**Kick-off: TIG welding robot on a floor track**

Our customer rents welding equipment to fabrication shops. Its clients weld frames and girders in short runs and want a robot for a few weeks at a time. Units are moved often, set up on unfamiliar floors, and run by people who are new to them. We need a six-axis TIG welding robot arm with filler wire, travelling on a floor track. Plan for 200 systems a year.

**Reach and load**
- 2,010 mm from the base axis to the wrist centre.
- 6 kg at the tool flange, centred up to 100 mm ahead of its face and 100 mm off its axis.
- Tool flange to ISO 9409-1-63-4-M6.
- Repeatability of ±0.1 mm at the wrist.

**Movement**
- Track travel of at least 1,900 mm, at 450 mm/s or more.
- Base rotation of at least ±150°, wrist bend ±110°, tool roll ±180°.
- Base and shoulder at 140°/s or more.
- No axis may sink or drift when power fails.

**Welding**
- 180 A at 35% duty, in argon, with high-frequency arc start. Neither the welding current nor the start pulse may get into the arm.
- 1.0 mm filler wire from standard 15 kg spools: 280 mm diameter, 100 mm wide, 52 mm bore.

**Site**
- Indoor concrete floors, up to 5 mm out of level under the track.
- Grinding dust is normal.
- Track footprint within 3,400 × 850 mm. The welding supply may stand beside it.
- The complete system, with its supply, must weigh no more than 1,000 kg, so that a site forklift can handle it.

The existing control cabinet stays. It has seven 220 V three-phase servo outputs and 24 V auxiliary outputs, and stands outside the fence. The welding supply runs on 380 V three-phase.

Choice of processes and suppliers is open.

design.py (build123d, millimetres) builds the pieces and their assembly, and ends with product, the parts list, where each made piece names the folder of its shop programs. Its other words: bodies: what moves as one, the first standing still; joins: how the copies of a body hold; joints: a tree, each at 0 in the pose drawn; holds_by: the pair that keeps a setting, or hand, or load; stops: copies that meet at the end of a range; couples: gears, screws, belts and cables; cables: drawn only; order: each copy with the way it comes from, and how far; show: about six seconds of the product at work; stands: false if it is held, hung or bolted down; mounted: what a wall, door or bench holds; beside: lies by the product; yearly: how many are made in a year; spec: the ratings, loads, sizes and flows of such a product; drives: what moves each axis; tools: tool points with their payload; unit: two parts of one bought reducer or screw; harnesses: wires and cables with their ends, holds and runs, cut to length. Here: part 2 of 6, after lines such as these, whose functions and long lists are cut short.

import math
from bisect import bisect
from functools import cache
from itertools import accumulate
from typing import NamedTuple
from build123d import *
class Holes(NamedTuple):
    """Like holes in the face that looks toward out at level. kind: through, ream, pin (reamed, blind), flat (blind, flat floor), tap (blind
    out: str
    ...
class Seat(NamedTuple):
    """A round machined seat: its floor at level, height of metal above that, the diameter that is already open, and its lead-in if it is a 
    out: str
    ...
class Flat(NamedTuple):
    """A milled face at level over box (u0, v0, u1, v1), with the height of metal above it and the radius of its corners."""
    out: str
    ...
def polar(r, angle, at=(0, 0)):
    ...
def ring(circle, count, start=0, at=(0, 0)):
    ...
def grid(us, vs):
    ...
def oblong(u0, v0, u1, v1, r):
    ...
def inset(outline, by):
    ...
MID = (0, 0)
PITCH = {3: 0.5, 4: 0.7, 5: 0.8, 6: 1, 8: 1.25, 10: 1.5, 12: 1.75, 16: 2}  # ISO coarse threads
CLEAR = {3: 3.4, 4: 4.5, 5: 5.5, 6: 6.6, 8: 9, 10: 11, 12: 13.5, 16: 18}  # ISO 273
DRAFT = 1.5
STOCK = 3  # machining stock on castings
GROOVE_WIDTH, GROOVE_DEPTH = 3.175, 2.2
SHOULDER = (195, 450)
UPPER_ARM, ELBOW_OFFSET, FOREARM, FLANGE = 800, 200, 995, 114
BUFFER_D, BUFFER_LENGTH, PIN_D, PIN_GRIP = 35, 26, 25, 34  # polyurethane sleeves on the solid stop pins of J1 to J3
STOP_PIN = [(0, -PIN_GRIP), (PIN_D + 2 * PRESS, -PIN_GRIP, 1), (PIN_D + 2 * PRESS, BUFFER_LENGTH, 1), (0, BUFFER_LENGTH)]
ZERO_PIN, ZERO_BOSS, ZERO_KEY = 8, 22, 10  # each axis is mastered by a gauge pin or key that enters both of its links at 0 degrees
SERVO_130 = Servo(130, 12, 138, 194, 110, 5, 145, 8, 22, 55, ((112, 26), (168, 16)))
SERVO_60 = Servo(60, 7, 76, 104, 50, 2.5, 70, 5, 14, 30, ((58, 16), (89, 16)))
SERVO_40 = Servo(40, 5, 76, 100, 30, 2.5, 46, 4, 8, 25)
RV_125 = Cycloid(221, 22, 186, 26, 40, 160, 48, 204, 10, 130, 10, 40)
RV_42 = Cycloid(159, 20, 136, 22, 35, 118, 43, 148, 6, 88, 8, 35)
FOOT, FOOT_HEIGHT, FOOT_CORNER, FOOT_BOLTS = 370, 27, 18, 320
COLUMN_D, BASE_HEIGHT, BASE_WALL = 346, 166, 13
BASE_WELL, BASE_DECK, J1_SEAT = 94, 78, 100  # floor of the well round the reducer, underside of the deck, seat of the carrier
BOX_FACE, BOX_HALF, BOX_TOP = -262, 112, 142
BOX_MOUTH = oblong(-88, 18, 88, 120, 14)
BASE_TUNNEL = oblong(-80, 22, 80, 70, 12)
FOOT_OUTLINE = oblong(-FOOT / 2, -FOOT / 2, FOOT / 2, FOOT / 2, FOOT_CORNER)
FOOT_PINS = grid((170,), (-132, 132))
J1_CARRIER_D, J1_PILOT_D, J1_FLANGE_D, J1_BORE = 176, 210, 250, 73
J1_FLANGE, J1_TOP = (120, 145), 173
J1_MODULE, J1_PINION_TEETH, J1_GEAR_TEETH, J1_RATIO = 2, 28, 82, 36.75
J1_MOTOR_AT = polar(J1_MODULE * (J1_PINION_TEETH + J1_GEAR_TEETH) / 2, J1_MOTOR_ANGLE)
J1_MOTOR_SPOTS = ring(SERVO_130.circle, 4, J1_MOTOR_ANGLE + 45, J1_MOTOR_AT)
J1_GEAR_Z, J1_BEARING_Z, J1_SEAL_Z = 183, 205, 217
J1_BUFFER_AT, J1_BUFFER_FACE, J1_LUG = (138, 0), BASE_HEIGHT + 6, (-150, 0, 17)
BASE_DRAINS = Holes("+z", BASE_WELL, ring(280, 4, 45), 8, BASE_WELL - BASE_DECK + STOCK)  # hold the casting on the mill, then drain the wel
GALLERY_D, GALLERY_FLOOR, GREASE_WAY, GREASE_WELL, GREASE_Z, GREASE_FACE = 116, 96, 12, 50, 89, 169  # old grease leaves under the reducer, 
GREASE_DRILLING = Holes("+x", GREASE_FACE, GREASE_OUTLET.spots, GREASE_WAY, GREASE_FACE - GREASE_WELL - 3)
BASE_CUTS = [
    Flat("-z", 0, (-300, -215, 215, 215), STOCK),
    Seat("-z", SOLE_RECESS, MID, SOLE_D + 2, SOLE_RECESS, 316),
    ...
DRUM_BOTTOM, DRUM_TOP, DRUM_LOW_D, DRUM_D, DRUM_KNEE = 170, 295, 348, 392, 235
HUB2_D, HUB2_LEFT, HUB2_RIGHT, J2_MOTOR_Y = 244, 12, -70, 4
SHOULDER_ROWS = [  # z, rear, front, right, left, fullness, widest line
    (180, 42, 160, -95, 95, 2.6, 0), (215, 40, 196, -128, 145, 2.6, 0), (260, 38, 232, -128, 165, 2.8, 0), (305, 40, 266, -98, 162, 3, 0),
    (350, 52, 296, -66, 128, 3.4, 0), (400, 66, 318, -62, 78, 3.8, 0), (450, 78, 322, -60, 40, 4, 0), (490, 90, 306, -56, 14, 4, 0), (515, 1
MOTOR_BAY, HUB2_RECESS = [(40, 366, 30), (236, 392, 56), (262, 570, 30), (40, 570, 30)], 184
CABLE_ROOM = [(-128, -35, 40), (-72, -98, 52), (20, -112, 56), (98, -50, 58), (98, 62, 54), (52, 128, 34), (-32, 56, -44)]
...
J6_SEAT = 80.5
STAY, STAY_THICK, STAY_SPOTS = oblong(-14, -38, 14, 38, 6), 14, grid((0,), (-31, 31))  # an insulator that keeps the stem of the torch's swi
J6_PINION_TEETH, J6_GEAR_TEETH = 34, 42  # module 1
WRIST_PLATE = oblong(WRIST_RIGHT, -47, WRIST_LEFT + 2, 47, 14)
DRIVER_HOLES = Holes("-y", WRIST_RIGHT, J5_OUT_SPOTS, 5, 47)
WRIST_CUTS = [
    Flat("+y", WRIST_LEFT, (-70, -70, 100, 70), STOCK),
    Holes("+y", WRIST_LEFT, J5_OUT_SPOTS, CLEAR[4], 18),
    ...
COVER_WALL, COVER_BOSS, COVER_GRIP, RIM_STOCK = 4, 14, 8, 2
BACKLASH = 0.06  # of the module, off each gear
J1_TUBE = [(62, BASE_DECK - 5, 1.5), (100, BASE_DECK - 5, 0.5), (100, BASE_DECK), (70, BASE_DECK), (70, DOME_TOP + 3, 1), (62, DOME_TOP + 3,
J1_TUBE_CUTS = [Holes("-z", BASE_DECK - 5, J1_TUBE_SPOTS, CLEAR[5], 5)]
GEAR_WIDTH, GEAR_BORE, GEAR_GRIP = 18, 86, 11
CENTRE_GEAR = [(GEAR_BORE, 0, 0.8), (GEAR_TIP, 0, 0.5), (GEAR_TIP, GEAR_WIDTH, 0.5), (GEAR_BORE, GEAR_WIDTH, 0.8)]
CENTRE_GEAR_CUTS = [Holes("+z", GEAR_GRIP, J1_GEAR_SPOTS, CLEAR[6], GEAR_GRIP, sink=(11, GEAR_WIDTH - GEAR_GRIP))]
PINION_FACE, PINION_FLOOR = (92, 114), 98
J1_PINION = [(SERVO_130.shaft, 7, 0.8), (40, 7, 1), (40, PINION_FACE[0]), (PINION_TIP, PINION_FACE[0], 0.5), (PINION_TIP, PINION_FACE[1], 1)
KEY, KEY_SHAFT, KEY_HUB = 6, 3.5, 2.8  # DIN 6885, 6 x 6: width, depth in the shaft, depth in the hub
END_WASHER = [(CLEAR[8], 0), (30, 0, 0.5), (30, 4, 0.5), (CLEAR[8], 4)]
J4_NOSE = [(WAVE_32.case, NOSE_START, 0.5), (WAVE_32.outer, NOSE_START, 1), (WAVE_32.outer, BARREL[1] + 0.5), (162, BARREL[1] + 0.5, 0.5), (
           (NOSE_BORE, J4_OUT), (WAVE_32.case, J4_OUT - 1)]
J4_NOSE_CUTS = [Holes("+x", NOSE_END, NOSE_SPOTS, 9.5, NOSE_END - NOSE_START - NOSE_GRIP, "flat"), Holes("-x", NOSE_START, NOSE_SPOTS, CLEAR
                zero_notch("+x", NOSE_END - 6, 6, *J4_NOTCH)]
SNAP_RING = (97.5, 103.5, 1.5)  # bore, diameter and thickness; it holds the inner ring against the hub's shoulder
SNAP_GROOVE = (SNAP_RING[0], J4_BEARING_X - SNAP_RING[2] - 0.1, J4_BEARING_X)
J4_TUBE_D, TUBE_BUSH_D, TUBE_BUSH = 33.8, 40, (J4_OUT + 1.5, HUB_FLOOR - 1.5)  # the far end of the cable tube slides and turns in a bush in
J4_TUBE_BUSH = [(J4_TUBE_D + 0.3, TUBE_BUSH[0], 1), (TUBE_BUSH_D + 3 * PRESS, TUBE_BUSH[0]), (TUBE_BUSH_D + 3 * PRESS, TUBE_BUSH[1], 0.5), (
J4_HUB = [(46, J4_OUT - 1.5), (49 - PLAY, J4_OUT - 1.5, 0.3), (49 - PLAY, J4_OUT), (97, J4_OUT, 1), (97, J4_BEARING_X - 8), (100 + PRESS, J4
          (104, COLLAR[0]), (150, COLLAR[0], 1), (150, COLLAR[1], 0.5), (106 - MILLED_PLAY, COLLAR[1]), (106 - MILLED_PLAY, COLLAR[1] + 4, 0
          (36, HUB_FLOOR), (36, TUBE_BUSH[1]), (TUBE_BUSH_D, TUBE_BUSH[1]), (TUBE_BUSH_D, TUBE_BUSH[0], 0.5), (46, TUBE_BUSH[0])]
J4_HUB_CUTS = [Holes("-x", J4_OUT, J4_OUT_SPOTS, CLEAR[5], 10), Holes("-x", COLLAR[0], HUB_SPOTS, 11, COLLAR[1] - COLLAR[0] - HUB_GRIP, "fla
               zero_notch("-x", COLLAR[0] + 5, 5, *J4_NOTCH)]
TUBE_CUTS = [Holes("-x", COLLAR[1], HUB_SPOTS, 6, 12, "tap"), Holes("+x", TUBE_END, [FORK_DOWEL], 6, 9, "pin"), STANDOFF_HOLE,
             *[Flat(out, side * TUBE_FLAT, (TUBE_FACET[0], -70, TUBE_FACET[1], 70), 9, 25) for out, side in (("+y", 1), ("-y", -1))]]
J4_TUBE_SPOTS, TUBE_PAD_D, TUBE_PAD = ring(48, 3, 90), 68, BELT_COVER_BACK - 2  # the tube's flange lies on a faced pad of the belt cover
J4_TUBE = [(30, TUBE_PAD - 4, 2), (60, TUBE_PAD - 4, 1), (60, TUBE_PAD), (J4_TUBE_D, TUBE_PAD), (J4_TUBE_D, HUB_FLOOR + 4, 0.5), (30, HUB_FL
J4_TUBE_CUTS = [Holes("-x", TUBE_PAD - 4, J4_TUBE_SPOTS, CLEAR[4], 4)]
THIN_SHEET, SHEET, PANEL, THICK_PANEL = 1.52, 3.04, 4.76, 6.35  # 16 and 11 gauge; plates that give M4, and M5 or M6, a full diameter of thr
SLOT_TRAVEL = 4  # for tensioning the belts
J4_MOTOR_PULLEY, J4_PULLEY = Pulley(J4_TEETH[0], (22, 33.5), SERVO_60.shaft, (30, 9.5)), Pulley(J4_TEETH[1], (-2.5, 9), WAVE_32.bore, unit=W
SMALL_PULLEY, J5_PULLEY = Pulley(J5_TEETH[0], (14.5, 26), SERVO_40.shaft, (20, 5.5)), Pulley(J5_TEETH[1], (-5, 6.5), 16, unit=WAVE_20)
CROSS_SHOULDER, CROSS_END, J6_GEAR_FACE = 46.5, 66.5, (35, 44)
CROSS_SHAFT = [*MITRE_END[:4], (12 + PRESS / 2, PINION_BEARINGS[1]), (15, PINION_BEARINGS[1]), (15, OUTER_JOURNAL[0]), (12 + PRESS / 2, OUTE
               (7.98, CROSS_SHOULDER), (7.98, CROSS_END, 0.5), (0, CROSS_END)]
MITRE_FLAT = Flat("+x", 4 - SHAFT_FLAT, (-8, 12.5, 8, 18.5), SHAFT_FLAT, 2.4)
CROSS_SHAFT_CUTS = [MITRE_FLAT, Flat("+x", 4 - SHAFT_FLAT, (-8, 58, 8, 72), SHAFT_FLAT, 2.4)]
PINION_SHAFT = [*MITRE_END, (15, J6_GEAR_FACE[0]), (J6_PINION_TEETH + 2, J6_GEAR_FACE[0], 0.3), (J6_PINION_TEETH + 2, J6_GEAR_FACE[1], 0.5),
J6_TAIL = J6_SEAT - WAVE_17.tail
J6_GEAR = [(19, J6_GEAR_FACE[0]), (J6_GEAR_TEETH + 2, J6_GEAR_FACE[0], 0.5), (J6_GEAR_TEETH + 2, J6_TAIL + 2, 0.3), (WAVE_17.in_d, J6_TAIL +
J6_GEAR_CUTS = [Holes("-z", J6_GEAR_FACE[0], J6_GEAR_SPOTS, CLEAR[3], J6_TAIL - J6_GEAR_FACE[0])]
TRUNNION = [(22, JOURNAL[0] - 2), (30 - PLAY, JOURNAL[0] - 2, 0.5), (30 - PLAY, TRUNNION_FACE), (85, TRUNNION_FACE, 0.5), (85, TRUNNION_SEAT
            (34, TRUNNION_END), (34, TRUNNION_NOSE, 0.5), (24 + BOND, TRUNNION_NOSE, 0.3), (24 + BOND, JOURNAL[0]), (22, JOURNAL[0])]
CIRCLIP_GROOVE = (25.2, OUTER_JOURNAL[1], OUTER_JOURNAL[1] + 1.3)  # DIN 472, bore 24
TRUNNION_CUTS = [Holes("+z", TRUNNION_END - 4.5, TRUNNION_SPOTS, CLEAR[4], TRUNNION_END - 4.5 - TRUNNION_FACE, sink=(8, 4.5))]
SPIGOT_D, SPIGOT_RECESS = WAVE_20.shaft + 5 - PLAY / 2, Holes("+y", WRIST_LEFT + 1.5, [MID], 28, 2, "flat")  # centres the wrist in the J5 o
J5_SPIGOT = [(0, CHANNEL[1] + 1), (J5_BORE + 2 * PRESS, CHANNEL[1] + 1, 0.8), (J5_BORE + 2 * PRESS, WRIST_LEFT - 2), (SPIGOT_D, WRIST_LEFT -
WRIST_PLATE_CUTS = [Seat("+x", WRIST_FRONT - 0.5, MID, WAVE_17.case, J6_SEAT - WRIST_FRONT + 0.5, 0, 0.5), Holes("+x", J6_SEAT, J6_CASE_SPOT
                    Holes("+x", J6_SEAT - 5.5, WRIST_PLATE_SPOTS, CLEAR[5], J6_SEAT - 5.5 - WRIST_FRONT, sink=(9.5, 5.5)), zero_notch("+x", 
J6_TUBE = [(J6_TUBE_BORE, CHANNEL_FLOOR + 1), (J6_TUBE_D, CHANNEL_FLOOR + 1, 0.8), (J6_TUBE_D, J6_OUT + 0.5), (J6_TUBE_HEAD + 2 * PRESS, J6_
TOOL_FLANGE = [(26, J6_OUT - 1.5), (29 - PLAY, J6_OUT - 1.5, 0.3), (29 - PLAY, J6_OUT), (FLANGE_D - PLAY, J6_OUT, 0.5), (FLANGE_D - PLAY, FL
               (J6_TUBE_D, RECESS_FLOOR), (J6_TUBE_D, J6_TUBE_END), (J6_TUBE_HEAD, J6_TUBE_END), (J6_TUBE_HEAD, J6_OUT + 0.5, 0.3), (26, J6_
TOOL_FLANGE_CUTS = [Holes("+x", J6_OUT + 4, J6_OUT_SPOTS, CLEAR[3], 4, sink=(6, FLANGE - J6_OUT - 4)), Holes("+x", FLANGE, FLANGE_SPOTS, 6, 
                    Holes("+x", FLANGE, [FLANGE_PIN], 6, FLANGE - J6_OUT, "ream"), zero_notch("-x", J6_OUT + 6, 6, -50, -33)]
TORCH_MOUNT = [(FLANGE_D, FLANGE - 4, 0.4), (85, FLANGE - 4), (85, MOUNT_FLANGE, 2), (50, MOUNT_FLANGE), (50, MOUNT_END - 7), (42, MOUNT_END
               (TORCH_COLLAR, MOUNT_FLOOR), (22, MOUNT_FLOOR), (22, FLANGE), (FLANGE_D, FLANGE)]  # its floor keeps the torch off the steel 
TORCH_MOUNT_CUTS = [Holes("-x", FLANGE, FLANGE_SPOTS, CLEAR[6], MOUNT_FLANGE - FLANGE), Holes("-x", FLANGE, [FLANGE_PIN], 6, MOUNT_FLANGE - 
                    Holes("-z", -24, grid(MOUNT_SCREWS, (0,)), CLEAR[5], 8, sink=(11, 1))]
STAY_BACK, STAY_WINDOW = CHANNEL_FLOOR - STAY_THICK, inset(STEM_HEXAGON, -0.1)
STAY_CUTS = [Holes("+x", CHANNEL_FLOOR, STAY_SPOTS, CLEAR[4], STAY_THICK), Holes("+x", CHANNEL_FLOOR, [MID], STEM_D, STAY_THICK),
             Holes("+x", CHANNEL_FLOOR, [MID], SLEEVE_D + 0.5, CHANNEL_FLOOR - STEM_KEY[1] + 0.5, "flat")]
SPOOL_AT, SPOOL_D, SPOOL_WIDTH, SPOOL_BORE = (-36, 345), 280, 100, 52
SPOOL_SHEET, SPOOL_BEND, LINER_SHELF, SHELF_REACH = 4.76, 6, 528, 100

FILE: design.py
SPOOL_BRACKET = [(-80, 240, 12), (-4, 240, 12), (0, 350, 14), (-32, 480, -10), (-22, 505, 0), (-132, 505, 0), (-150, 372, 14)]
SPOOL_HUB_SPOTS = ring(56, 3, 90, SPOOL_AT)
SPOOL_BACK_Y, SPOOL_BACK, SPOOL_GUARD_D, SPOOL_RIM_D, SPOOL_GUARD_DEPTH, SPOOL_GUARD_WALL = SPOOL_FACE + SPOOL_SHEET, 4, 320, 326, 134, 1.4
SPOOL_Y = SPOOL_BACK_Y + SPOOL_BACK + 14
LINER_AT, LINER_COLLAR, INLET_MOUTH = (-88, SPOOL_Y + SPOOL_WIDTH / 2), (48, 8), 11
WIRE_EXIT_D, WIRE_EXIT_ANGLE = 50, 24  # clears the wire from the first layer to the last
AXLE_FLANGE, DISC_SPOTS, NYLON_WASHER = 72, [(-42, 295), (-128, 376), (-66, 450)], (4.3, 9, 0.8)  # the clear disc has screws of its own and bears no load
CONNECTOR_PLATE = oblong(-107, 6, 107, 132, 8)
HEAVY_SOCKETS, HEAVY_CUTOUT, HEAVY_SCREWS = [(38, 96), (38, 44)], (65, 35), (83, 32)  # size 10B bulkhead housings
WELD_SOCKET, FEED_SOCKET = (-68, 98, 24), (-30, 98, 20)
BOARD_THICK, BOARD_PLUG = 1.6, (0, -15)
BOARD_AT, BOARD_SIZE, BOARD_HOLES, BOARD_STANDOFF = (-49, 45), (68, 44), grid((-30, 30), (-18, 18)), 18
CELL_WINDOW, HATCH, HATCH_SPOTS = oblong(-31, -12, 31, 12, 4), oblong(-36, -25, 36, 25, 5), grid((0,), (-19, 19))  # the cell is changed from outside
GAS_AT, UNION_HOLE = (-138, -36), 14.4
COLLAR_SPIGOT, LINER_WASHER = (26, 8), (40, 7)  # the collar reaches through the shelf into a cupped washer, so the filler wire has no way to earth
SHELF_HOLE, WASHER_CUP, INLET_GRIP = COLLAR_SPIGOT[0] + 0.4, 4, LINER_COLLAR[1] + SPOOL_SHEET + LINER_WASHER[1]
COLLAR_PROFILE = [(UNION_HOLE, -COLLAR_SPIGOT[1]), (COLLAR_SPIGOT[0], -COLLAR_SPIGOT[1], 0.5), (COLLAR_SPIGOT[0], 0), (LINER_COLLAR[0], 0, 0.5), (*LINER_COLLAR, 2), (UNION_HOLE, LINER_COLLAR[1])]
WASHER_PROFILE = [(SHELF_HOLE, 0, 0.3), (LINER_WASHER[0], 0, 0.5), (*LINER_WASHER, 1), (UNION_HOLE, LINER_WASHER[1]), (UNION_HOLE, WASHER_CUP), (SHELF_HOLE, WASHER_CUP)]
OUTLET_PLATE = oblong(-100, 206, 28, 292, 12)
OUTLET_CLIPS = [(0, 268), (-36, 275)]
OUTLET_BACK, OUTLET_GROMMET, RUBBER_SQUEEZE = -198, (11, 23), 0.5
CLIP_BAND, CLIP_FOOT, CLIP_WIDTH, CLIP_REACH = 2.3, 1.8, 15, 10
TRUNK_D, CONDUIT_D, BRANCH_D, GROMMET_BORE = 16, 22, 10, 26

# ---- Track: y runs along it, z from the levelling pads
TRACK_ENDS, TRAVEL = (-2500, 500), (-10, 2130)
BEAM_X, BEAM, SLEEPER, STRIP, TIE = (-295, 185), (101.6, 254, 6.35), (152.4, 19.05), (101.6, 19.05), (101.6, 101.6, 4.76)
STRIP_EDGE = 0.5  # the bar is bought with eased edges
TRACK_MID, GAUGE = sum(BEAM_X) / 2, BEAM_X[1] - BEAM_X[0]
TRACK_LENGTH, TRACK_CENTRE = TRACK_ENDS[1] - TRACK_ENDS[0], sum(TRACK_ENDS) / 2
SLEEPER_LENGTH, SLEEPER_YS = GAUGE + 260, [TRACK_ENDS[1] - 100 - 700 * k for k in range(5)]
ANCHOR_XS = (35 - SLEEPER_LENGTH / 2, SLEEPER_LENGTH / 2 - 35)
SLEEPER_CUTS = [Holes("+z", SLEEPER[1], grid(ANCHOR_XS, (0,)), CLEAR[16], SLEEPER[1]), Holes("+z", SLEEPER[1], grid(ANCHOR_XS, (45,)), 16, SLEEPER[1], "nut")]  # floor anchors and levelling screws
PAD, PAD_THICK = oblong(-45, -40, 45, 85, 6), 9.53  # spreads the load of a levelling screw on the floor
ANCHOR = (16, SLEEPER[1] + PAD_THICK)
BEAM_TOP = SLEEPER[1] + BEAM[1]
# The welded bed is longer than the mill. One ground master for both rails and the rack is levelled over it to 0.02 mm a metre,
# and their seats, with a shoulder at each side of a rail, are cast against it in steel-filled epoxy
STRIP_TOP, SEAT_THICK, SEAT_SHOULDER = BEAM_TOP + STRIP[1], 3, (4, 3)
RAIL_Z, RACK_Z = STRIP_TOP + SEAT_THICK, BEAM_TOP - SEAT_THICK
RAIL, RAIL_PITCH, RAIL_HOLES, BLOCK_HEIGHT = (28, 26), 80, 36, 42  # profile rail, size 30
RAIL_LENGTH = RAIL_PITCH * (RAIL_HOLES - 0.5)
RAIL_YS = [(k - (RAIL_HOLES - 1) / 2) * RAIL_PITCH for k in range(RAIL_HOLES)]
RACK_SHIFT, RACK_X = -32, -68  # of the front strip and of the rack, from the front beam
RACK_MODULE, RACK_SIDE, RACK_TEETH, RACK_Y, TRACK_PINION_TEETH = 2, 24, 360, -1050, 30
RACK_LENGTH = RACK_TEETH * RACK_MODULE * math.pi
RACK_SCREWS = [(k - 5.5) * RACK_LENGTH / 12 for k in range(12)]
CARRIAGE_Z, CARRIAGE_THICK, CARRIAGE_HALF = RAIL_Z + BLOCK_HEIGHT, 25.4, 270
CARRIAGE = oblong(BEAM_X[0] - 55, -CARRIAGE_HALF, BEAM_X[1] + 55, CARRIAGE_HALF, 15)
BLOCK_SPOTS = grid(BEAM_X, (-215, 215))
BLOCK_SCREWS = grid((-36, 36), (-26, 26))
RISER, RISER_Y, RISER_SPOTS = (FOOT, 76.2, 49), 147, grid((-90, 90), (0,))
DOWEL_GRIP, DIAMOND_LAND, DIAMOND_WAIST = 20, 2.5, 9  # one dowel of each pair is relieved toward the other, and takes up 0.1 in their distance
DIAMOND_COLLAR, DIAMOND_RECESS = (16, 3), (18, 3.3)  # its collar is shut in a recess of the riser, so it can walk neither way
RISER_PIN_HOLES = grid((-FOOT_PINS[1][0], FOOT_PINS[1][0]), (FOOT_PINS[1][1] - RISER_Y,))
RISER_CUTS = [Holes("+z", RISER[2] - 14, RISER_SPOTS, CLEAR[12], RISER[2] - 14, sink=(20, 14)), Holes("+z", RISER[2], grid((-FOOT_BOLTS / 2, FOOT_BOLTS / 2), (FOOT_BOLTS / 2 - RISER_Y,)), 16, 30, "tap"),
              Holes("+z", RISER[2], RISER_PIN_HOLES, 12, RISER[2], "ream"),
              *(Seat(out, level, at, *DIAMOND_RECESS) for out, level in (("-z", DIAMOND_RECESS[1]), ("+z", RISER[2] - DIAMOND_RECESS[1])) for at in RISER_PIN_HOLES)]
RISER_PINS = [(side * x, y) for side in (1, -1) for x, y in FOOT_PINS]  # the carriage's dowels share their holes in the risers with those of the base
CARRIAGE_TOP = CARRIAGE_Z + CARRIAGE_THICK
BASE_Z = CARRIAGE_TOP + RISER[2]
DRIVE_AT = (0, RACK_Z - RACK_SIDE + RACK_MODULE - RACK_MODULE * TRACK_PINION_TEETH / 2)
HANGER_X, HANGER_THICK, HANGER_HALF = 72, 18, 60
HANGER_SPOTS = grid((HANGER_X + HANGER_THICK / 2,), (-44, 0, 44))
GEARBOX_SPOTS = ring(100, 4, 45)
SHIM = 0.91  # the fitter picks its gauge to set the pinion's mesh
HANGER_HEIGHT = CARRIAGE_Z - SHIM - DRIVE_AT[1]
HANGER = [(-HANGER_HALF + 12, -38, 12), (HANGER_HALF - 12, -38, 12), (HANGER_HALF - 2, HANGER_HEIGHT - 2, 2), (-HANGER_HALF + 2, HANGER_HEIGHT - 2, 2)]
HANGER_CUTS = [Seat("-x", HANGER_THICK + 0.5, MID, 80, HANGER_THICK + 0.5, 0, 0.5), Holes("-x", 0, GEARBOX_SPOTS, CLEAR[6], HANGER_THICK),
               Holes("+z", HANGER_HEIGHT, [(HANGER_THICK / 2, y) for _, y in HANGER_SPOTS], 10, 20, "tap")]
CHAIN_X, CHAIN_WIDTH, CHAIN_HEIGHT, CHAIN_RADIUS, CHAIN_BEND_LINKS = -190, 80, 50, 200, 9
CHAIN_LOW, CHAIN_END, CHAIN_LOWER_LINKS = SLEEPER[1] + TIE[1] + SHEET + CHAIN_HEIGHT / 2, 215, 16
CHAIN_PITCH = 2 * CHAIN_RADIUS * math.sin(math.pi / 2 / CHAIN_BEND_LINKS)
CHAIN_BEND_Y = CHAIN_END + CHAIN_PITCH
CHAIN_TOP, CHAIN_ANCHOR = CHAIN_LOW + 2 * CHAIN_RADIUS, CHAIN_BEND_Y - CHAIN_LOWER_LINKS * CHAIN_PITCH
CHAIN_SCREWS = (-20, 20)
CHAIN_DIVIDER, ROBOT_LANE, WELD_LANE = 5, (-14, 26), (19, 17)  # place and diameter of the bundle on each side of the dividers
POST_Y, POST_FOOT, POST_SHEET, POST_UNION = 200, 60, 4.76, 118
POST_SPOTS = [(CHAIN_X + u, POST_Y + 40) for u in CHAIN_SCREWS]
TRAY_Z, TRAY_HALF, TRAY_SIDE, TRAY_ENDS = SLEEPER[1] + TIE[1], 50, 45, (-1040, 480)
BEAM_WAY, BUSH_BORE = Holes("+x", BEAM[0] / 2, [(-160, 0)], 40, BEAM[0]), 35  # cables come through the beams here
BED_EARTH = Holes("-x", -BEAM[0] / 2, [(-80, 0)], 6, BEAM[2], "nut")
DROP_AT = (-212, 146)  # the track motor's cables go down here
SWITCH_AT, SWITCH_D, SWITCH_LENGTH, SWITCH_GAP, SWITCH_LEAD = (-254, 136), 12, 60, 2, 5  # set to half its range; it trips so far ahead of each buffer
FLAG = (40, 15.875, 19.05)
FLAG_YS = [SWITCH_AT[1] - end + side * (FLAG[0] / 2 - SWITCH_LEAD) for end, side in zip(TRAVEL, (1, -1))]
CARRIAGE_EYES = Holes("+z", CARRIAGE_THICK, grid((BEAM_X[0] - 30, BEAM_X[1] + 30), (-120, 120)), 10, CARRIAGE_THICK, "nut")  # hold the plate on the mill, then take lifting eyes
SWITCH_HOLE = Holes("+z", CARRIAGE_THICK, [SWITCH_AT], SWITCH_D + 0.5, CARRIAGE_THICK)
CARRIAGE_CUTS = [Seat("+z", -0.5, DROP_AT, 44, CARRIAGE_THICK + 0.5, 0, 1),
                 Holes("+z", CARRIAGE_THICK - 11, [(x + u, y + v) for x, y in BLOCK_SPOTS for u, v in BLOCK_SCREWS], CLEAR[10], CARRIAGE_THICK - 11, sink=(18, 11)),
                 Holes("+z", CARRIAGE_THICK - 11, HANGER_SPOTS, CLEAR[10], CARRIAGE_THICK - 11, sink=(18, 11)),
                 Holes("+z", CARRIAGE_THICK, RISER_PINS, 12, CARRIAGE_THICK, "ream"),
                 Holes("+z", CARRIAGE_THICK, grid([u for u, _ in RISER_SPOTS], (-RISER_Y, RISER_Y)), 12, CARRIAGE_THICK, "nut"), Holes("+z", CARRIAGE_THICK, POST_SPOTS, 6, CARRIAGE_THICK, "nut")]
STOP_X, STOP_BLOCK, STOP_BUFFER, STOP_STUD, STOP_LEVEL = BEAM_X[1] - 50, (63.5, 70, 76.2), (50, 30), 28, 51  # takes 52 J, the carriage at full speed
STOP_YS = (CARRIAGE_HALF - TRAVEL[0] + STOP_BUFFER[1], -CARRIAGE_HALF - TRAVEL[1] - STOP_BUFFER[1])
STOP_SPOTS = grid((-18, 18), (16, 54))
STOP_CUTS = [Holes("+z", STOP_BLOCK[2], STOP_SPOTS, CLEAR[12], STOP_BLOCK[2]), Holes("-y", 0, [(0, STOP_LEVEL)], 10, STOP_STUD + 3, "tap")]
REAR_STRIP_CUTS = [Holes("+z", STRIP[1], grid((0,), RAIL_YS), 8, STRIP[1], "nut")]
FRONT_STRIP_CUTS = [Holes("+z", STRIP[1], grid((-RACK_SHIFT,), RAIL_YS), 8, STRIP[1], "nut"),
                    Holes("+z", STRIP[1], [(RACK_X - RACK_SHIFT, RACK_Y + v - TRACK_CENTRE) for v in RACK_SCREWS], CLEAR[8], STRIP[1]),
                    Holes("+z", STRIP[1], [(STOP_X + u - BEAM_X[1] - RACK_SHIFT, y + math.copysign(v, y) - TRACK_CENTRE) for y in STOP_YS for u, v in STOP_SPOTS], 12, STRIP[1], "nut")]
END_PLATE, END_SHEET = oblong(-GAUGE / 2 - 58, 0, GAUGE / 2 + 58, BEAM[1] + 7, 8), 6.35
END_VENTS = grid((-GAUGE / 2, GAUGE / 2), (20,))  # hold the plate on the mill, then vent the beams
CHAIN_NOTCH = oblong(-185, BEAM[1] - 40, 185, BEAM[1] + 40, 10)  # clears the bend of the drag chain
SUPPLY_AT, SUPPLY = (480, -1560), (300, 640, 570)
WORK_AT, WORK, WORK_WALL = (1200, -70), (1300, 250, 131), 6


# ---- Shapes that many pieces share
def spot(axis, at, level):
    """The point at level along an axis, at a place across it."""
    u, v = at[:2]
    return Vector({"x": (level, u, v), "y": (u, level, v), "z": (u, v, level)}[axis[-1]])


def way(out):
    return spot(out, MID, -1 if out[0] == "-" else 1)


def on(out, at, level, turn=0):
    """The frame on a face that looks toward out; its x lies turn degrees from the first axis across."""
    return Plane(spot(out, at, level), spot(out, polar(1, turn), 0), way(out)).location


def outline_face(outline, axis="z", level=0):
    pairs = list(zip(outline, outline[1:] + outline[:1]))
    normals = [math.degrees(math.atan2(b[1] - a[1], b[0] - a[0]) - math.acos((a[2] - b[2]) / math.dist(a[:2], b[:2]))) for a, b in pairs]
    edges = []
    for (a, b), before, after in zip(pairs, normals[-1:] + normals, normals):
        swing = (after - before) % 360 - 360 * (a[2] < 0)
        if a[2]:
            edges.append(Edge.make_three_point_arc(*(spot(axis, polar(a[2], before + swing * k / 2, a), level) for k in range(3))))
        edges.append(Edge.make_line(spot(axis, polar(a[2], after, a), level), spot(axis, polar(b[2], after, b), level)))
    return Face(Wire(edges))


def pad(outline, axis, start, end, edge=0, draft=0):
    """An outline extruded along an axis, drafted toward its end and rounded there."""
    toward, face = spot(axis, MID, end - start).normalized(), outline_face(outline, axis, start)
    with BuildPart() as solid:
        extrude(face if face.normal_at().dot(toward) > 0 else -face, amount=abs(end - start))
        if draft:
            sides = [f for f in solid.faces() if abs(f.normal_at().dot(toward)) < 0.5]
            add(solid.solid().draft(sides, Plane(spot(axis, MID, start), z_dir=toward), draft), mode=Mode.REPLACE)
        if edge:
            fillet(solid.faces().sort_by(Axis((0, 0, 0), toward))[-1].edges(), edge)
    return solid.part


def corners(profile):
    """A turned profile as (radius, height), with its chamfers cut."""
    points, out = [Vector(p[0] / 2, p[1]) for p in profile], []
    for k, (p, here) in enumerate(zip(profile, points)):
        out += [here + (points[(k + step) % len(points)] - here).normalized() * p[2] for step in (-1, 1)] if len(p) > 2 else [here]
    return [(p.X, p.Y) for p in out]


def spun(profile, axis="z", at=MID, rounds=False):
    """A profile revolved about an axis. With rounds, its third numbers are radii."""
    across, along = spot(axis, (1, 0), 0), spot(axis, MID, 1)
    with BuildPart() as solid:
        with BuildSketch(Plane(spot(axis, at, 0), across, across.cross(along))) as half:
            Polygon(*corners([p[:2] for p in profile] if rounds else profile), align=None)
            for p in profile:
                if rounds and len(p) > 2:
                    fillet(half.vertices().sort_by_distance((p[0] / 2, p[1], 0))[0], p[2])
        revolve(axis=Axis(spot(axis, at, 0), along))
    return solid.part


def rod(d, axis, start, end, at=MID):
    return Solid.make_cylinder(d / 2, abs(end - start), Plane(on(axis[-1], at, min(start, end))))


def sleeve(bore, d, start, end, edge=0, axis="z", at=MID):
    """A ring, its outer edges chamfered."""
    cut = (edge,) if edge else ()
    return spun([(bore, start), (d, start, *cut), (d, end, *cut), (bore, end)], axis, at)


def boss(d, axis, start, end, at=MID, edge=2):
    """A round cast boss that is d across at its end."""
    root = d + 2 * abs(end - start) * math.tan(math.radians(DRAFT))
    return spun([(0, start), (root, start), (d, end, edge), (0, end)], axis, at, rounds=True)


def lug(outline, axis, start, end):
    """A cast lug that has this outline at its end."""
    return pad(inset(outline, -abs(end - start) * math.tan(math.radians(DRAFT))), axis, start, end, 2, DRAFT)


def drill_depth(holes):
    """How deep the drill goes ahead of the tap or reamer in a blind hole."""
    return holes.depth + (1.5 if holes.kind == "pin" else 2.5 * PITCH[holes.d])


def cutters(cuts):
    """The room that faces, seats and holes take out of a piece."""
    out = []
    for cut in cuts:
        sense = -1 if cut.out[0] == "-" else 1
        if isinstance(cut, Flat):
            out.append(pad(oblong(*cut.box, cut.corner), cut.out, cut.level, cut.level + sense * (cut.height + 0.5)))
        elif isinstance(cut, Seat):
            lead = cut.lead or 0
            mouth = [(cut.d, cut.height - lead), (cut.d + 2 * lead + 0.4, cut.height + 0.2)] if lead else [(cut.d, cut.height + 0.2)]
            out.append(spun([(d, cut.level + sense * h) for d, h in [(0, 0), (cut.d, 0), *mouth, (0, cut.height + 0.2)]], cut.out, cut.at))
        else:
            top = [(0, cut.sink[1] + 0.5), (cut.sink[0], cut.sink[1] + 0.5), (cut.sink[0], 0), (cut.d, 0)] if cut.sink else [(0, 0.2), (cut.d, 0.2)]
            floor = -cut.depth - 0.2 * (cut.kind != "flat")
            end = [(cut.d, floor), (0, floor)]
            if cut.kind in ("tap", "pin"):
                core = round(cut.d - (0.2 if cut.kind == "pin" else PITCH[cut.d]) + 0.01, 1)
                end = [(cut.d, -cut.depth), (core, -cut.depth), (core, -drill_depth(cut)), (0, -drill_depth(cut) - 0.18 * core)]
            hole = spun(top + end)
            out += [on(cut.out, at, cut.level) * hole for at in cut.spots]
    return out


def section(x, y0, y1, z0, z1, n, mid, slope):
    """The outline across X at x: y0 to y1 wide at height mid, z0 to z1 high. n: 2 an ellipse, 6 nearly square. Both halves lean in from mid by slope, the draft."""
    y, half, edges = (y0 + y1) / 2, (y1 - y0) / 2, []
    for high in (z1 - mid, z0 - mid):
        lean = min(slope * abs(high), 0.6 * half)
        turns = [k * math.pi / 400 for k in range(401)]
        rise = [abs(math.sin(t)) ** (2 / n) if 0 < k < 400 else 0 for k, t in enumerate(turns)]
        fine = [Vector(x, y + (half - lean * r) * math.copysign(abs(math.cos(t)) ** (2 / n), math.cos(t)), mid + high * r) for t, r in zip(turns, rise)]
        run = [0, *accumulate((b - a).length for a, b in zip(fine, fine[1:]))]
        spots = [(bisect(run, s := run[-1] * k / 12) - 1, s) for k in range(1, 12)]
        points = [fine[0], *(fine[i] + (fine[i + 1] - fine[i]) * ((s - run[i]) / (run[i + 1] - run[i])) for i, s in spots), fine[-1]]
        ways = [Vector(0, -lean, sense * high).normalized() * (run[-1] / 12) for sense in (1, -1)]
        edges.append(Edge.make_spline(points, ways, parameters=list(range(13)), scale=False))
    return Wire(edges)


def barrel(row, depth):
    """Rows that close an end round a joint's axis."""
    x, y0, y1, z0, z1, n, mid = row
    y, out = (y0 + y1) / 2, []
    for f in (0.12, 0.2, 0.3, 0.4, 0.5, 0.6, 0.7, 0.8, 0.87, 0.93, 0.97, 0.99, 1):
        thin = 1 - (1 - f) ** 4 * 0.3
        out.append((x + depth * (1 - math.sqrt(1 - f * f)), y + (y0 - y) * f, y + (y1 - y) * f, mid + (z0 - mid) * thin, mid + (z1 - mid) * thin, n, mid))
    return out


def even(rows):
    """Rows at even steps, on curves that pass through the given ones and never overshoot them."""
    steps = [math.hypot(b[0] - a[0], max(abs(v - u) for u, v in zip(a[1:5], b[1:5]))) for a, b in zip(rows, rows[1:])]
    rates = [[(v - u) / h for u, v in zip(a, b)] for a, b, h in zip(rows, rows[1:], steps)]
    slopes = [rates[0], *([2 * p * q / (p + q) if p * q > 0 else 0 for p, q in zip(a, b)] for a, b in zip(rates, rates[1:])), rates[-1]]
    out, count = [], min(max(round(sum(steps) / 18), 16), 48)
    for i in range(count):
        s, k = i * sum(steps) / (count - 1), 0
        while k < len(steps) - 1 and s > steps[k]:
            s, k = s - steps[k], k + 1
        t, h = s / steps[k], steps[k]
        out.append([(1 + 2 * t) * (1 - t) ** 2 * a + t * (1 - t) ** 2 * h * p + t * t * (3 - 2 * t) * b + t * t * (t - 1) * h * q for a, b, p, q in zip(rows[k], rows[k + 1], slopes[k], slopes[k + 1])])
    return out


def sculpted(rows, at, wall=0, start=0, end=0):
    """A smooth solid along the x of a plane through rows. start, end: radius of a barrel that closes that end. With wall: the room inside."""
    rows = [(x, y0 + wall, y1 - wall, z0 + wall, z1 - wall, n, mid) for x, y0, y1, z0, z1, n, mid in rows]
    rows = even((barrel(rows[0], start) if start else rows[:1]) + rows[1:-1] + (barrel(rows[-1], -end)[::-1] if end else rows[-1:]))
    near = [(rows[max(k - 1, 0)], rows[min(k + 1, len(rows) - 1)]) for k in range(len(rows))]
    steep = [min(math.hypot(1, max(abs(b[1] - a[1]), abs(b[2] - a[2])) / (b[0] - a[0])), 4) for a, b in near]
    return Solid.make_loft([at * section(*row, math.tan(math.radians(DRAFT)) * s) for row, s in zip(rows, steep)])


UPRIGHT = Plane((0, 0, 0), (0, 0, 1), (0, 1, 0))


def machined(skin, rooms, cuts):
    """A blank or a casting's skin, less the rooms that cores leave, less what is machined away."""
    with BuildPart() as piece:
        add(skin)
        for room in rooms:
            add(room, mode=Mode.SUBTRACT)
        for cut in cuts:
            add(cutters([cut]), mode=Mode.SUBTRACT)
    return piece.part


# ---- Castings
def base_skin():
    with BuildPart() as skin:
        add(pad(FOOT_OUTLINE, "z", -STOCK, FOOT_HEIGHT, 3, DRAFT))
        add(spun([(0, 10), (COLUMN_D + 16, 10), (COLUMN_D + 15, FOOT_HEIGHT - 1), (COLUMN_D + 1, FOOT_HEIGHT + 8, 14), (COLUMN_D - 6, BASE_HEIGHT, 3), (0, BASE_HEIGHT)], rounds=True))
        add(pad(oblong(BOX_FACE - 5, -BOX_HALF, -100, BOX_HALF, 10), "z", -STOCK, BOX_TOP, 5, 1.1))  # connector box
        with BuildPart(mode=Mode.SUBTRACT):  # the well round the reducer
            add(boss(COLUMN_D - 2 * BASE_WALL - 6, "z", BASE_HEIGHT + 1, BASE_WELL, edge=8))
            add(boss(J1_CARRIER_D + 20, "z", BASE_WELL - 1, J1_SEAT + 4 + STOCK), mode=Mode.SUBTRACT)
            add(boss(2 * J1_LUG[2], "z", BASE_WELL - 1, BASE_HEIGHT - 1, J1_LUG), mode=Mode.SUBTRACT)  # stop lug
            add(lug(oblong(80, -13, 168, 13, 4), "z", BASE_WELL - 1, GREASE_Z + 13), mode=Mode.SUBTRACT)  # rib over the grease way
    return skin.part


def base_rooms():
    with BuildPart() as room:
        add(boss(COLUMN_D - 2 * BASE_WALL - 2, "z", -40, BASE_DECK - STOCK, edge=10))
        add(boss(62, "z", BASE_DECK - 10, J1_SEAT + 30))
        add(pad(BOX_MOUTH, "x", BOX_FACE - 40, -COLUMN_D / 2 - 1, 8))
        add(pad(BASE_TUNNEL, "x", -190, -100))
    return [room.part]


def make_base():
    return machined(base_skin(), base_rooms(), [*BASE_CUTS, BASE_DRAINS, GREASE_DRILLING])


def roofed(x0, z0, x1, z1):
    """A block whose faces fall away to both sides of the parting at y = 0."""
    return pad(oblong(x0, z0, x1, z1, 0), "y", 0, 250, 0, 1.1) + pad(oblong(x0, z0, x1, z1, 0), "y", 0, -250, 0, 1.1)


def turret_skin():
    top = DRUM_TOP + STOCK
    with BuildPart() as skin:
        add(sculpted(SHOULDER_ROWS, UPRIGHT))
        add(pad(inset(MOTOR_BAY, -5), "y", 200, HUB2_LEFT - 2, 8, DRAFT), mode=Mode.SUBTRACT)
        drum = spun([(0, DRUM_BOTTOM - 5), (DRUM_LOW_D, DRUM_BOTTOM - 5), (DRUM_LOW_D + 2, DRUM_BOTTOM + 14, 20), (DRUM_D, DRUM_KNEE, 60), (DRUM_D - 2, top + 4, 12), (0, top + 4)], rounds=True)
        add([drum & roofed(-300, DRUM_BOTTOM - 1, 300, top + 3), rod(260, "z", 130, 190) & roofed(-300, J1_FLANGE[1] - STOCK - 2, 300, 200)])
        add(spun([(0, HUB2_RIGHT - STOCK), (HUB2_D - 4, HUB2_RIGHT - STOCK, 5), (HUB2_D, 0), (HUB2_D - 1, HUB2_LEFT, 10), (0, HUB2_LEFT)], "y", SHOULDER, rounds=True))
        add(pad(inset(OUTLET, -2.5), "y", 0, OUTLET_FACE - STOCK, 0, DRAFT))
        add([pad(SPOOL_PAD, "y", 120, SPOOL_FACE + STOCK, 0, DRAFT), boss(18, "y", 0, BAY_CLIP_FACE, BAY_CLIP)])
        add(pad(FLANK_POCKET, "y", -150, FLANK_FLOOR, 6, 3), mode=Mode.SUBTRACT)
        for outline in stop_lugs("J2", J2_BUFFER_R, J2_BUFFER_ANGLE, J2_LUG_D, -1, SHOULDER):
            add(lug(outline, "y", 0, LUG_END))
        add(boss(ZERO_BOSS, "y", -60, LUG_END, *J2_ZERO_HOLE.spots))
    return skin.part


def turret_rooms():
    with BuildPart() as gears:  # reducer, centre gear and pinion
        add(spun([(0, 110), (200, 110), (200, J1_TOP - 2), (178, J1_TOP - 2), (178, J1_BEARING_Z - 1), (76, J1_BEARING_Z - 1), (76, DOME_TOP + 1), (0, DOME_TOP + 1)]))
        add(rod(70, "z", J1_GEAR_Z - 5, DRUM_TOP + 40, J1_MOTOR_AT))
    with BuildPart() as cables:
        add(pad(CABLE_ROOM, "z", ROOM_FLOOR, ROOM_ROOF, 8))
        add(pad(SHOULDER_ROOM, "y", -48, 84, 8))
        add([pad(*pocket, 6) for pocket in TURRET_POCKETS])
        add([boss(DOME_D, "z", ROOM_FLOOR - 1, DOME_TOP, edge=16), boss(22, "z", DRUM_TOP, ROOM_ROOF - 12, J1_MOTOR_SPOTS[1])], mode=Mode.SUBTRACT)
        add(lug(oblong(DOME_D / 2 - 10, -PIN_D - 3, DRUM_LOW_D / 2, PIN_D + 3, 6), "z", ROOM_FLOOR - 1, J1_BUFFER_FACE + PIN_GRIP), mode=Mode.SUBTRACT)  # holds the stop pin
        add([rod(88, "z", DOME_TOP, ROOM_ROOF), pad(LID_MOUTH, "z", 260, DRUM_TOP + 40)])
        add(rod(BAY_WAY_D, "z", 260, BAY_FLOOR + 5, BAY_WAY))
        add(pad(oblong(-84, 220, 10, 280, 12), "y", -120, -200))
        add(pad(OUTLET_ROOM, "y", OUTLET_BACK, OUTLET_FACE - 30))
    shoulder = spun([(0, HUB2_RIGHT - 40), (176, HUB2_RIGHT - 40), (176, -24, 5), (50, -24), (50, 45), (0, 45)], "y", SHOULDER, rounds=True)
    return [gears.part, cables.part, shoulder]


def make_turret():
    return machined(turret_skin(), turret_rooms(), [*TURRET_CUTS, TURRET_EYES])


def arm_bosses():
    """Ribs from the hubs to the buffers, and bosses for the clips, which also stand inside the hollow."""
    return [*(lug([(*hub, 56), (*at, PIN_D - 1)], "y", SCOOP_FLOOR, ARM_FACE) for hub, at in ((MID, J2_BUFFER_AT), (ELBOW_AT, J3_BUFFER_AT))),
            *(boss(22, "y", ARM_CLIP_ROOT, ARM_CLIP_FACE - STOCK, at) for at in ARM_CLIPS),
            *(boss(26, "y", -204, ARM_BOSS_FACE - STOCK, at) for at in ARM_BOSSES)]

def upper_arm_skin():
    with BuildPart() as skin:
        add(sculpted(ARM_ROWS, UPRIGHT, start=-ARM_ROWS[0][0], end=ARM_ROWS[-1][0] - UPPER_ARM))
        for at, unit in ((MID, RV_125), (ELBOW_AT, RV_42)):
            add(boss(unit.outer + 4, "y", ARM_MID, ARM_FACE + STOCK, at))
        add(arm_bosses()[:2])
        for hub, at in zip((MID, ELBOW_AT), ARM_ZERO_HOLES.spots):  # ears for the gauge pin
            add([pad([(*hub, 3 * ZERO_BOSS), (*at, ZERO_BOSS / 2)], "y", ARM_MID, end, 2, DRAFT) for end in (ARM_FACE, ARM_FACE - ARM_ZERO_HOLES.depth)])
        for scoop in (LOWER_SCOOP, UPPER_SCOOP):
            add(pad(inset(scoop, -6), "y", -235, SCOOP_FLOOR, 6, 4), mode=Mode.SUBTRACT)
        add(arm_bosses()[2:])
    return skin.part


def upper_arm_rooms():
    with BuildPart() as room:
        add(sculpted(ARM_ROOM_ROWS, UPRIGHT, ARM_WALL))
        add(arm_bosses(), mode=Mode.SUBTRACT)
    return [room.part]


def make_upper_arm():
    return machined(upper_arm_skin(), upper_arm_rooms(), [*ARM_CUTS, ARM_PIN_HOLES, ARM_PLUGS, ARM_DRAINS])


def elbow_skin():
    with BuildPart() as skin:
        add(pad(WEB, "y", 0, WEB_LEFT, 6, DRAFT))
        add(pad(WEB, "y", 0, HUB3_RIGHT + 3, 9, DRAFT))
        add(boss(RV_42.outer + 6, "y", -60, HUB3_RIGHT - STOCK))
        add(spun([(0, BARREL[0] - STOCK - 2), (BARREL_D, BARREL[0] - STOCK, 2), (BARREL_D, BARREL[1] + STOCK, 5), (0, BARREL[1] + STOCK + 2)], "x", J4_AT, rounds=True))
        with BuildPart():  # lug for the J4 motor
            add(pad(LUG, "x", BARREL[0] - 10, LUG_FACE + 12))
            add(pad(oblong(BARREL[0] - 6.5, 100, LUG_FACE + 8, 300, 6), "y", 0, 200, 0, 1.2), mode=Mode.INTERSECT)
        with BuildPart():  # seat of the elbow cover
            add(pad(SIDE_BOX, "y", 0, SIDE_FACE - STOCK, 0, 1))
            add(pad(BELT_BAY, "x", BELT_COVER_BACK, BARREL[0] - RIM_STOCK, 4), mode=Mode.SUBTRACT)
        for outline in stop_lugs("J3", J3_BUFFER_R, J3_BUFFER_ANGLE, J3_LUG_D, 1):
            add(lug(outline, "y", -50, LUG_END))
        add(boss(ZERO_BOSS, "y", 0, J3_ZERO_FACE, J3_ZERO))  # it runs on to the parting
        add(pad(inset(CUP, -2), "y", WEB_LEFT + 10, J3_MOTOR_Y + STOCK, 6, 2), mode=Mode.SUBTRACT)
    return skin.part


def elbow_rooms():
    reducer = spun([(0, HUB3_RIGHT - 35), (126, HUB3_RIGHT - 35), (126, -48), (152, -48, 4), (152, -34, 4), (42, -34), (42, 25), (0, 25)], "y", rounds=True)
    barrel_room = spun([(0, BARREL[0] - 40), (120, BARREL[0] - 40), (120, J4_SEAT - 13), (106, J4_SEAT - 13), (106, J4_SEAT + STOCK), (138, J4_SEAT + STOCK), (138, BARREL[1] + 40), (0, BARREL[1] + 40)], "x", J4_AT)
    return [reducer, barrel_room, rod(CABLE_WAY_D, "y", SIDE_FACE - 30, 25, CABLE_WAY) + [pad(*pocket, 5) for pocket in ELBOW_POCKETS]]


def make_elbow_housing():
    return machined(elbow_skin(), elbow_rooms(), [*ELBOW_CUTS, J4_CASE_THREADS])


def fork_skin():
    with BuildPart() as skin:
        add(sculpted(FORK_ROWS, Plane.XZ, end=FORK_ROWS[-1][0] - FOREARM))
        add(roofed(TUBE_END - STOCK - 2, -200, 1200, 200), mode=Mode.INTERSECT)
        for side in (1, -1):
            add(boss(NOSE_D, "y", 0, side * 68, WRIST_AT))
            add(pad(inset(FORK_COVER, -1.2), "y", side * 20, side * (CHEEK + STOCK), 0, 1))
            add(pad(inset(FORK_COVER, 12), "y", side * (CHEEK + 6), side * (POCKET_FLOOR + 2), 3, 2), mode=Mode.SUBTRACT)  # belt pocket
        add(boss(20, "y", 0, J5_ZERO_HOLE.level, *J5_ZERO_HOLE.spots))
        add(pad([(925, 12, 27), (725, 54, 22)], "y", POCKET_FLOOR + 4, CHEEK_LEFT + CHEEK_WALL, 4, 2), mode=Mode.SUBTRACT)  # lightens the thick left cheek
    return skin.part


def fork_rooms():
    lean = math.tan(math.radians(SLOT_LEAN))
    with BuildPart() as room:
        extrude(outline_face(oblong(SLOT_START - 100 * lean, CHEEK_RIGHT, 1110, CHEEK_LEFT, 34), "z", -100), amount=250 * math.hypot(1, lean), dir=(lean, 0, 1))
        add(pad(MOTOR_ROOM, "y", -57, 57))
        add(pad(MOTOR_WINDOW, "y", -CHEEK + 6, CHEEK - 6))
        add(spun([(0, TUBE_END - 40), (90, TUBE_END - 40), (90, 535), (HOSE_WAY, 570), (HOSE_WAY, 700), (0, 700)], "x"))  # way of the torch hose
    return [room.part]


def leaning(hole):
    """The room of a hole at each of the fork's screws."""
    return [place * cutter for cutter in cutters([hole]) for place in FORK_SCREWS]


def make_fork():
    return machined(fork_skin(), fork_rooms() + leaning(FORK_THREAD), [*FORK_CUTS, *FORK_STUDS, *CHEEK_STUD, J5_CASE_HOLES])


def wrist_skin():
    with BuildPart() as skin:
        add(pad(WRIST_OUTLINE, "y", 0, WRIST_LEFT + STOCK, 5, DRAFT))
        add(pad(WRIST_OUTLINE, "y", 0, WRIST_RIGHT - STOCK, 4, 1))
    return skin.part


def wrist_rooms():
    channel = pad(oblong(-70, CHANNEL[0] + STOCK, CHANNEL_FLOOR - STOCK, CHANNEL[1] - STOCK, 3), "z", -70, 70)
    return [channel + spun([(0, 10), (16, 10), (16, 34), (40, 34, 3), (40, 53), (58, 53, 3), (58, 100), (0, 100)], "x", rounds=True)]


def make_wrist_body():
    return machined(wrist_skin(), wrist_rooms(), [*WRIST_CUTS, DRIVER_HOLES])


class Cover(NamedTuple):
    """A cast dish that stands on a face at level and rises to top, with sunk screws in bosses along its wall. pads: (diameter, level, place) of bosses on its top that are faced."""
    outline: list
    out: str
    level: float
    top: float
    edge: float
    spots: list
    extra: tuple = ()
    pads: tuple = ()

    def sense(self):
        return math.copysign(1, self.top - self.level)

    def rim(self):
        return self.level - self.sense() * RIM_STOCK

    def skin(self):
        with BuildPart() as skin:
            add(pad(self.outline, self.out, self.rim(), self.top, self.edge, 2))
            for d, level, at in self.pads:
                add(boss(d, self.out, self.top - self.sense(), level + self.sense() * RIM_STOCK, at))
        return skin.part

    def rooms(self):
        with BuildPart() as room:
            add(pad(inset(self.outline, COVER_WALL), self.out, self.rim(), self.top - self.sense() * COVER_WALL, self.edge - COVER_WALL, 2))
            add([boss(COVER_BOSS, self.out, self.top, self.rim() - self.sense() * 3, at) for at in self.spots], mode=Mode.SUBTRACT)
        return [room.part]

    def part(self):
        return machined(self.skin(), self.rooms(), self.cuts())

    def cuts(self):
        sense, inward = self.sense(), ("+" if self.out[0] == "-" else "-") + self.out[1]
        box = [pick(c[k] + side * (c[2] + 25) for c in self.outline if c[2] > 0) for pick, side in ((min, -1), (max, 1)) for k in (0, 1)]
        return [Flat(inward, self.level, tuple(box), RIM_STOCK),
                Holes(self.out, self.level + sense * self.grip(), self.spots, CLEAR[4], self.grip(), sink=(8.5, abs(self.top - self.level) - self.grip())), *self.extra]

    def grip(self):
        return max(COVER_GRIP, abs(self.top - self.level) - self.edge - 4)


LEFT_COVER = Cover(FORK_COVER, "+y", CHEEK, FORK_COVER_TOP, 14, FORK_COVER_SPOTS)
RIGHT_COVER = Cover(FORK_COVER, "-y", -CHEEK, -FORK_COVER_TOP, 14, FORK_COVER_SPOTS)
J4_COVER = Cover(BELT_COVER, "-x", BARREL[0], BELT_COVER_BACK, 28, BELT_COVER_SPOTS,
                 (Seat("-x", TUBE_PAD, J4_AT, TUBE_PAD_D + 4, RIM_STOCK), Seat("-x", BELT_COVER_BACK + COVER_WALL + 1, J4_AT, J4_TUBE_D + 0.2, BELT_COVER_BACK + COVER_WALL + 1 - TUBE_PAD, 0, 0.5),
                  Holes("-x", TUBE_PAD, [(y, ELBOW_OFFSET + z) for y, z in J4_TUBE_SPOTS], 4, BELT_COVER_BACK + COVER_WALL - TUBE_PAD, "nut")), ((TUBE_PAD_D, TUBE_PAD, J4_AT),))
ELBOW_COVER = Cover(SIDE_COVER, "-y", SIDE_FACE - GASKET_GAP, SIDE_COVER_TOP, 21, SIDE_COVER_SPOTS, (Seat("-y", SIDE_COVER_TOP + COVER_WALL + 2, GLAND_AT, 32, COVER_WALL + 2),))


def make_left_cover():
    return LEFT_COVER.part()


def make_right_cover():
    with BuildPart() as cover:
        add(mirror(make_left_cover(), Plane.XZ, mode=Mode.PRIVATE))
    return cover.part


def make_belt_cover():
    return J4_COVER.part()


def make_elbow_cover():
    return ELBOW_COVER.part()


# ---- Gears, pulleys and turned pieces
def tooth_flank(module, teeth):
    """(radius, degrees from the tooth's middle) along a 20 degree involute flank, from root to tip."""
    pitch, pressure = module * teeth / 2, math.radians(20)
    base, root, tip = pitch * math.cos(pressure), pitch - 1.25 * module, pitch + module
    half = (math.pi / 2 - BACKLASH) / teeth + math.tan(pressure) - pressure
    radii = [root, *(max(root, base) + (tip - max(root, base)) * k / 4 for k in range(base < root, 5))]
    return [(r, math.degrees(half - math.tan(a := math.acos(min(base / r, 1))) + a)) for r in radii]


def toothed(blank, module, teeth, face):
    """A blank about z with spur teeth over face; the first tooth points along x."""
    flank, step = tooth_flank(module, teeth), 360 / teeth
    near, far = [polar(r, a) for r, a in flank], [polar(r, step - a) for r, a in flank]
    with BuildSketch() as gap:
        with BuildLine():
            Spline(near)
            Polyline(near[-1], polar(flank[-1][0] + module, step / 2), far[-1])
            Spline(far)
            Line(far[0], near[0])
        make_face()
    with BuildPart() as gear:
        add(blank)
        with BuildSketch(Plane.XY.offset(face[0])):
            with PolarLocations(0, teeth):
                add(gap.sketch)
        extrude(amount=face[1] - face[0], mode=Mode.SUBTRACT)
    return gear.part


def turned(profile, axis="z", cuts=()):
    return machined(spun(profile, axis), [], cuts)


def brick(x0, y0, z0, x1, y1, z1):
    return Solid.make_box(x1 - x0, y1 - y0, z1 - z0, Plane((x0, y0, z0)))


def keyway(shaft, start, end):
    return brick(0, -KEY / 2, start, shaft / 2 + KEY_HUB, KEY / 2, end)


def make_j1_cable_tube():
    return turned(J1_TUBE, "z", J1_TUBE_CUTS)


def make_centre_gear():
    return toothed(turned(CENTRE_GEAR, "z", CENTRE_GEAR_CUTS), J1_MODULE, J1_GEAR_TEETH, (0, GEAR_WIDTH))


def make_j1_pinion():
    return toothed(machined(spun(J1_PINION), [keyway(SERVO_130.shaft, 0, PINION_FLOOR)], []), J1_MODULE, J1_PINION_TEETH, PINION_FACE)


def make_end_washer():
    return turned(END_WASHER)


def make_j4_nose():
    return turned(J4_NOSE, "x", J4_NOSE_CUTS)


def make_j4_hub():
    return machined(spun(J4_HUB, "x"), [sleeve(*SNAP_RING[:2], *SNAP_GROOVE[1:], axis="x")], J4_HUB_CUTS)


def make_j4_tube_bush():
    return turned(J4_TUBE_BUSH, "x")


def make_forearm_tube():
    return machined(spun(TUBE_PROFILE, "x"), leaning(TUBE_POCKET), TUBE_CUTS)


def make_j4_cable_tube():
    return turned(J4_TUBE, "x", J4_TUBE_CUTS)


def pulley(sizes):
    with BuildPart() as wheel:
        add(turned(sizes.profile(), "z", sizes.cuts()))
        with BuildSketch(Plane.XY.offset(sizes.face[0])):
            with PolarLocations(sizes.tip() / 2, sizes.teeth):
                SlotOverall(2 * GROOVE_DEPTH, GROOVE_WIDTH)
        extrude(amount=sizes.face[1] - sizes.face[0], mode=Mode.SUBTRACT)
    return wheel.part


def make_j4_motor_pulley():
    return pulley(J4_MOTOR_PULLEY)


def make_j4_pulley():
    return pulley(J4_PULLEY)


def make_small_pulley():
    return pulley(SMALL_PULLEY)


def make_j5_pulley():
    return pulley(J5_PULLEY)


def make_cross_shaft():
    return turned(CROSS_SHAFT, "z", CROSS_SHAFT_CUTS)


def make_pinion_shaft():
    return toothed(turned(PINION_SHAFT, "z", [MITRE_FLAT]), 1, J6_PINION_TEETH, J6_GEAR_FACE)


def make_j6_gear():
    return toothed(turned(J6_GEAR, "z", J6_GEAR_CUTS), 1, J6_GEAR_TEETH, (J6_GEAR_FACE[0], J6_TAIL + 2))


def make_trunnion():
    return machined(spun(TRUNNION), [rod(CIRCLIP_GROOVE[0], "z", *CIRCLIP_GROOVE[1:])], TRUNNION_CUTS)


def make_stop_pin():
    return turned(STOP_PIN)


def make_j5_spigot():
    return turned(J5_SPIGOT, "y", [SPIGOT_RECESS])


def make_j6_tube():
    return turned(J6_TUBE, "x")


def make_liner_collar():
    return turned(COLLAR_PROFILE)


def make_liner_washer():
    return turned(WASHER_PROFILE)


def make_tool_flange():
    return turned(TOOL_FLANGE, "x", TOOL_FLANGE_CUTS)


def make_torch_mount():
    return turned(TORCH_MOUNT, "x", TORCH_MOUNT_CUTS)


# ---- Milled plates and bars
def make_wrist_plate():
    return machined(pad(WRIST_PLATE, "x", WRIST_FRONT, J6_SEAT), [], WRIST_PLATE_CUTS)


def make_swivel_stay():
    return machined(pad(STAY, "x", STAY_BACK, CHANNEL_FLOOR), [pad(STAY_WINDOW, "x", STAY_BACK, CHANNEL_FLOOR)], STAY_CUTS)


def make_carriage():
    return machined(pad(CARRIAGE, "z", 0, CARRIAGE_THICK), [], [*CARRIAGE_CUTS, CARRIAGE_EYES, SWITCH_HOLE])


def make_hanger():
    return machined(pad(HANGER, "x", 0, HANGER_THICK), [], HANGER_CUTS)


def bar(length, width, height, cuts):
    return machined(brick(-length / 2, -width / 2, 0, length / 2, width / 2, height), [], cuts)


def make_riser():
    return bar(*RISER, RISER_CUTS)


def make_sleeper():
    return bar(SLEEPER_LENGTH, *SLEEPER, SLEEPER_CUTS)


def make_stop_block():
    width, length, height = STOP_BLOCK
    return machined(brick(-width / 2, 0, 0, width / 2, length, height), [], STOP_CUTS)


def make_switch_flag():
    return bar(*FLAG, [])


def seat_strip(cuts):
    with BuildPart() as strip:
        with BuildSketch(Plane.XZ):
            RectangleRounded(*STRIP, STRIP_EDGE, align=(Align.CENTER, Align.MIN))
        extrude(amount=TRACK_LENGTH / 2, both=True)
        add(cutters(cuts), mode=Mode.SUBTRACT)
    return strip.part


def make_front_strip():
    return seat_strip(FRONT_STRIP_CUTS)


def make_rear_strip():
    return seat_strip(REAR_STRIP_CUTS)


def box_section(width, height, wall, length):
    with BuildPart() as tube:
        with BuildSketch(Plane.XZ):
            RectangleRounded(width, height, 2 * wall)
            RectangleRounded(width - 2 * wall, height - 2 * wall, wall, mode=Mode.SUBTRACT)
        extrude(amount=length / 2, both=True)
    return tube.part


def make_beam():
    return machined(box_section(*BEAM, TRACK_LENGTH), [], [BEAM_WAY, BED_EARTH])


def make_cross_tie():
    return box_section(*TIE, GAUGE - BEAM[0])


# ---- Sheet metal
def sheet(outline, thick, holes=(), slots=(), windows=()):
    """A flat blank on z = 0. holes: (diameter, spots); slots: (width, spots), along x; windows: outlines."""
    with BuildPart() as blank:
        with BuildSketch():
            add(outline_face(outline))
            for d, spots in holes:
                with Locations(spots):
                    Circle(d / 2, mode=Mode.SUBTRACT)
            for width, spots in slots:
                with Locations(spots):
                    SlotCenterToCenter(SLOT_TRAVEL, width, mode=Mode.SUBTRACT)
            for window in windows:
                add(outline_face(window), mode=Mode.SUBTRACT)
        extrude(amount=thick)
    return blank.part


def folded(line, thick, radius, start, end):
    """A strip bent along a middle line of (y, z) corners, from x = start to end."""
    with BuildPart() as strip:
        with BuildLine(Plane.YZ.offset((start + end) / 2)) as middle:
            FilletPolyline(*line, radius=radius + thick / 2)
        with BuildSketch(Plane(middle.wire() @ 0, (1, 0, 0), middle.wire() % 0)):
            Rectangle(end - start, thick)
        sweep(path=middle.wire())
    return strip.part

J4_PLATE_THREADS = Holes("+z", THICK_PANEL, ring(SERVO_60.circle, 4, 45), 5, THICK_PANEL, "nut")
WRIST_PLATE_THREADS = Holes("+z", PANEL, ring(SERVO_40.circle, 2, 45), 4, PANEL, "nut")
HEAVY_SPOTS = [(y + u, z + v) for y, z in HEAVY_SOCKETS for u, v in grid(*((-s / 2, s / 2) for s in HEAVY_SCREWS))]
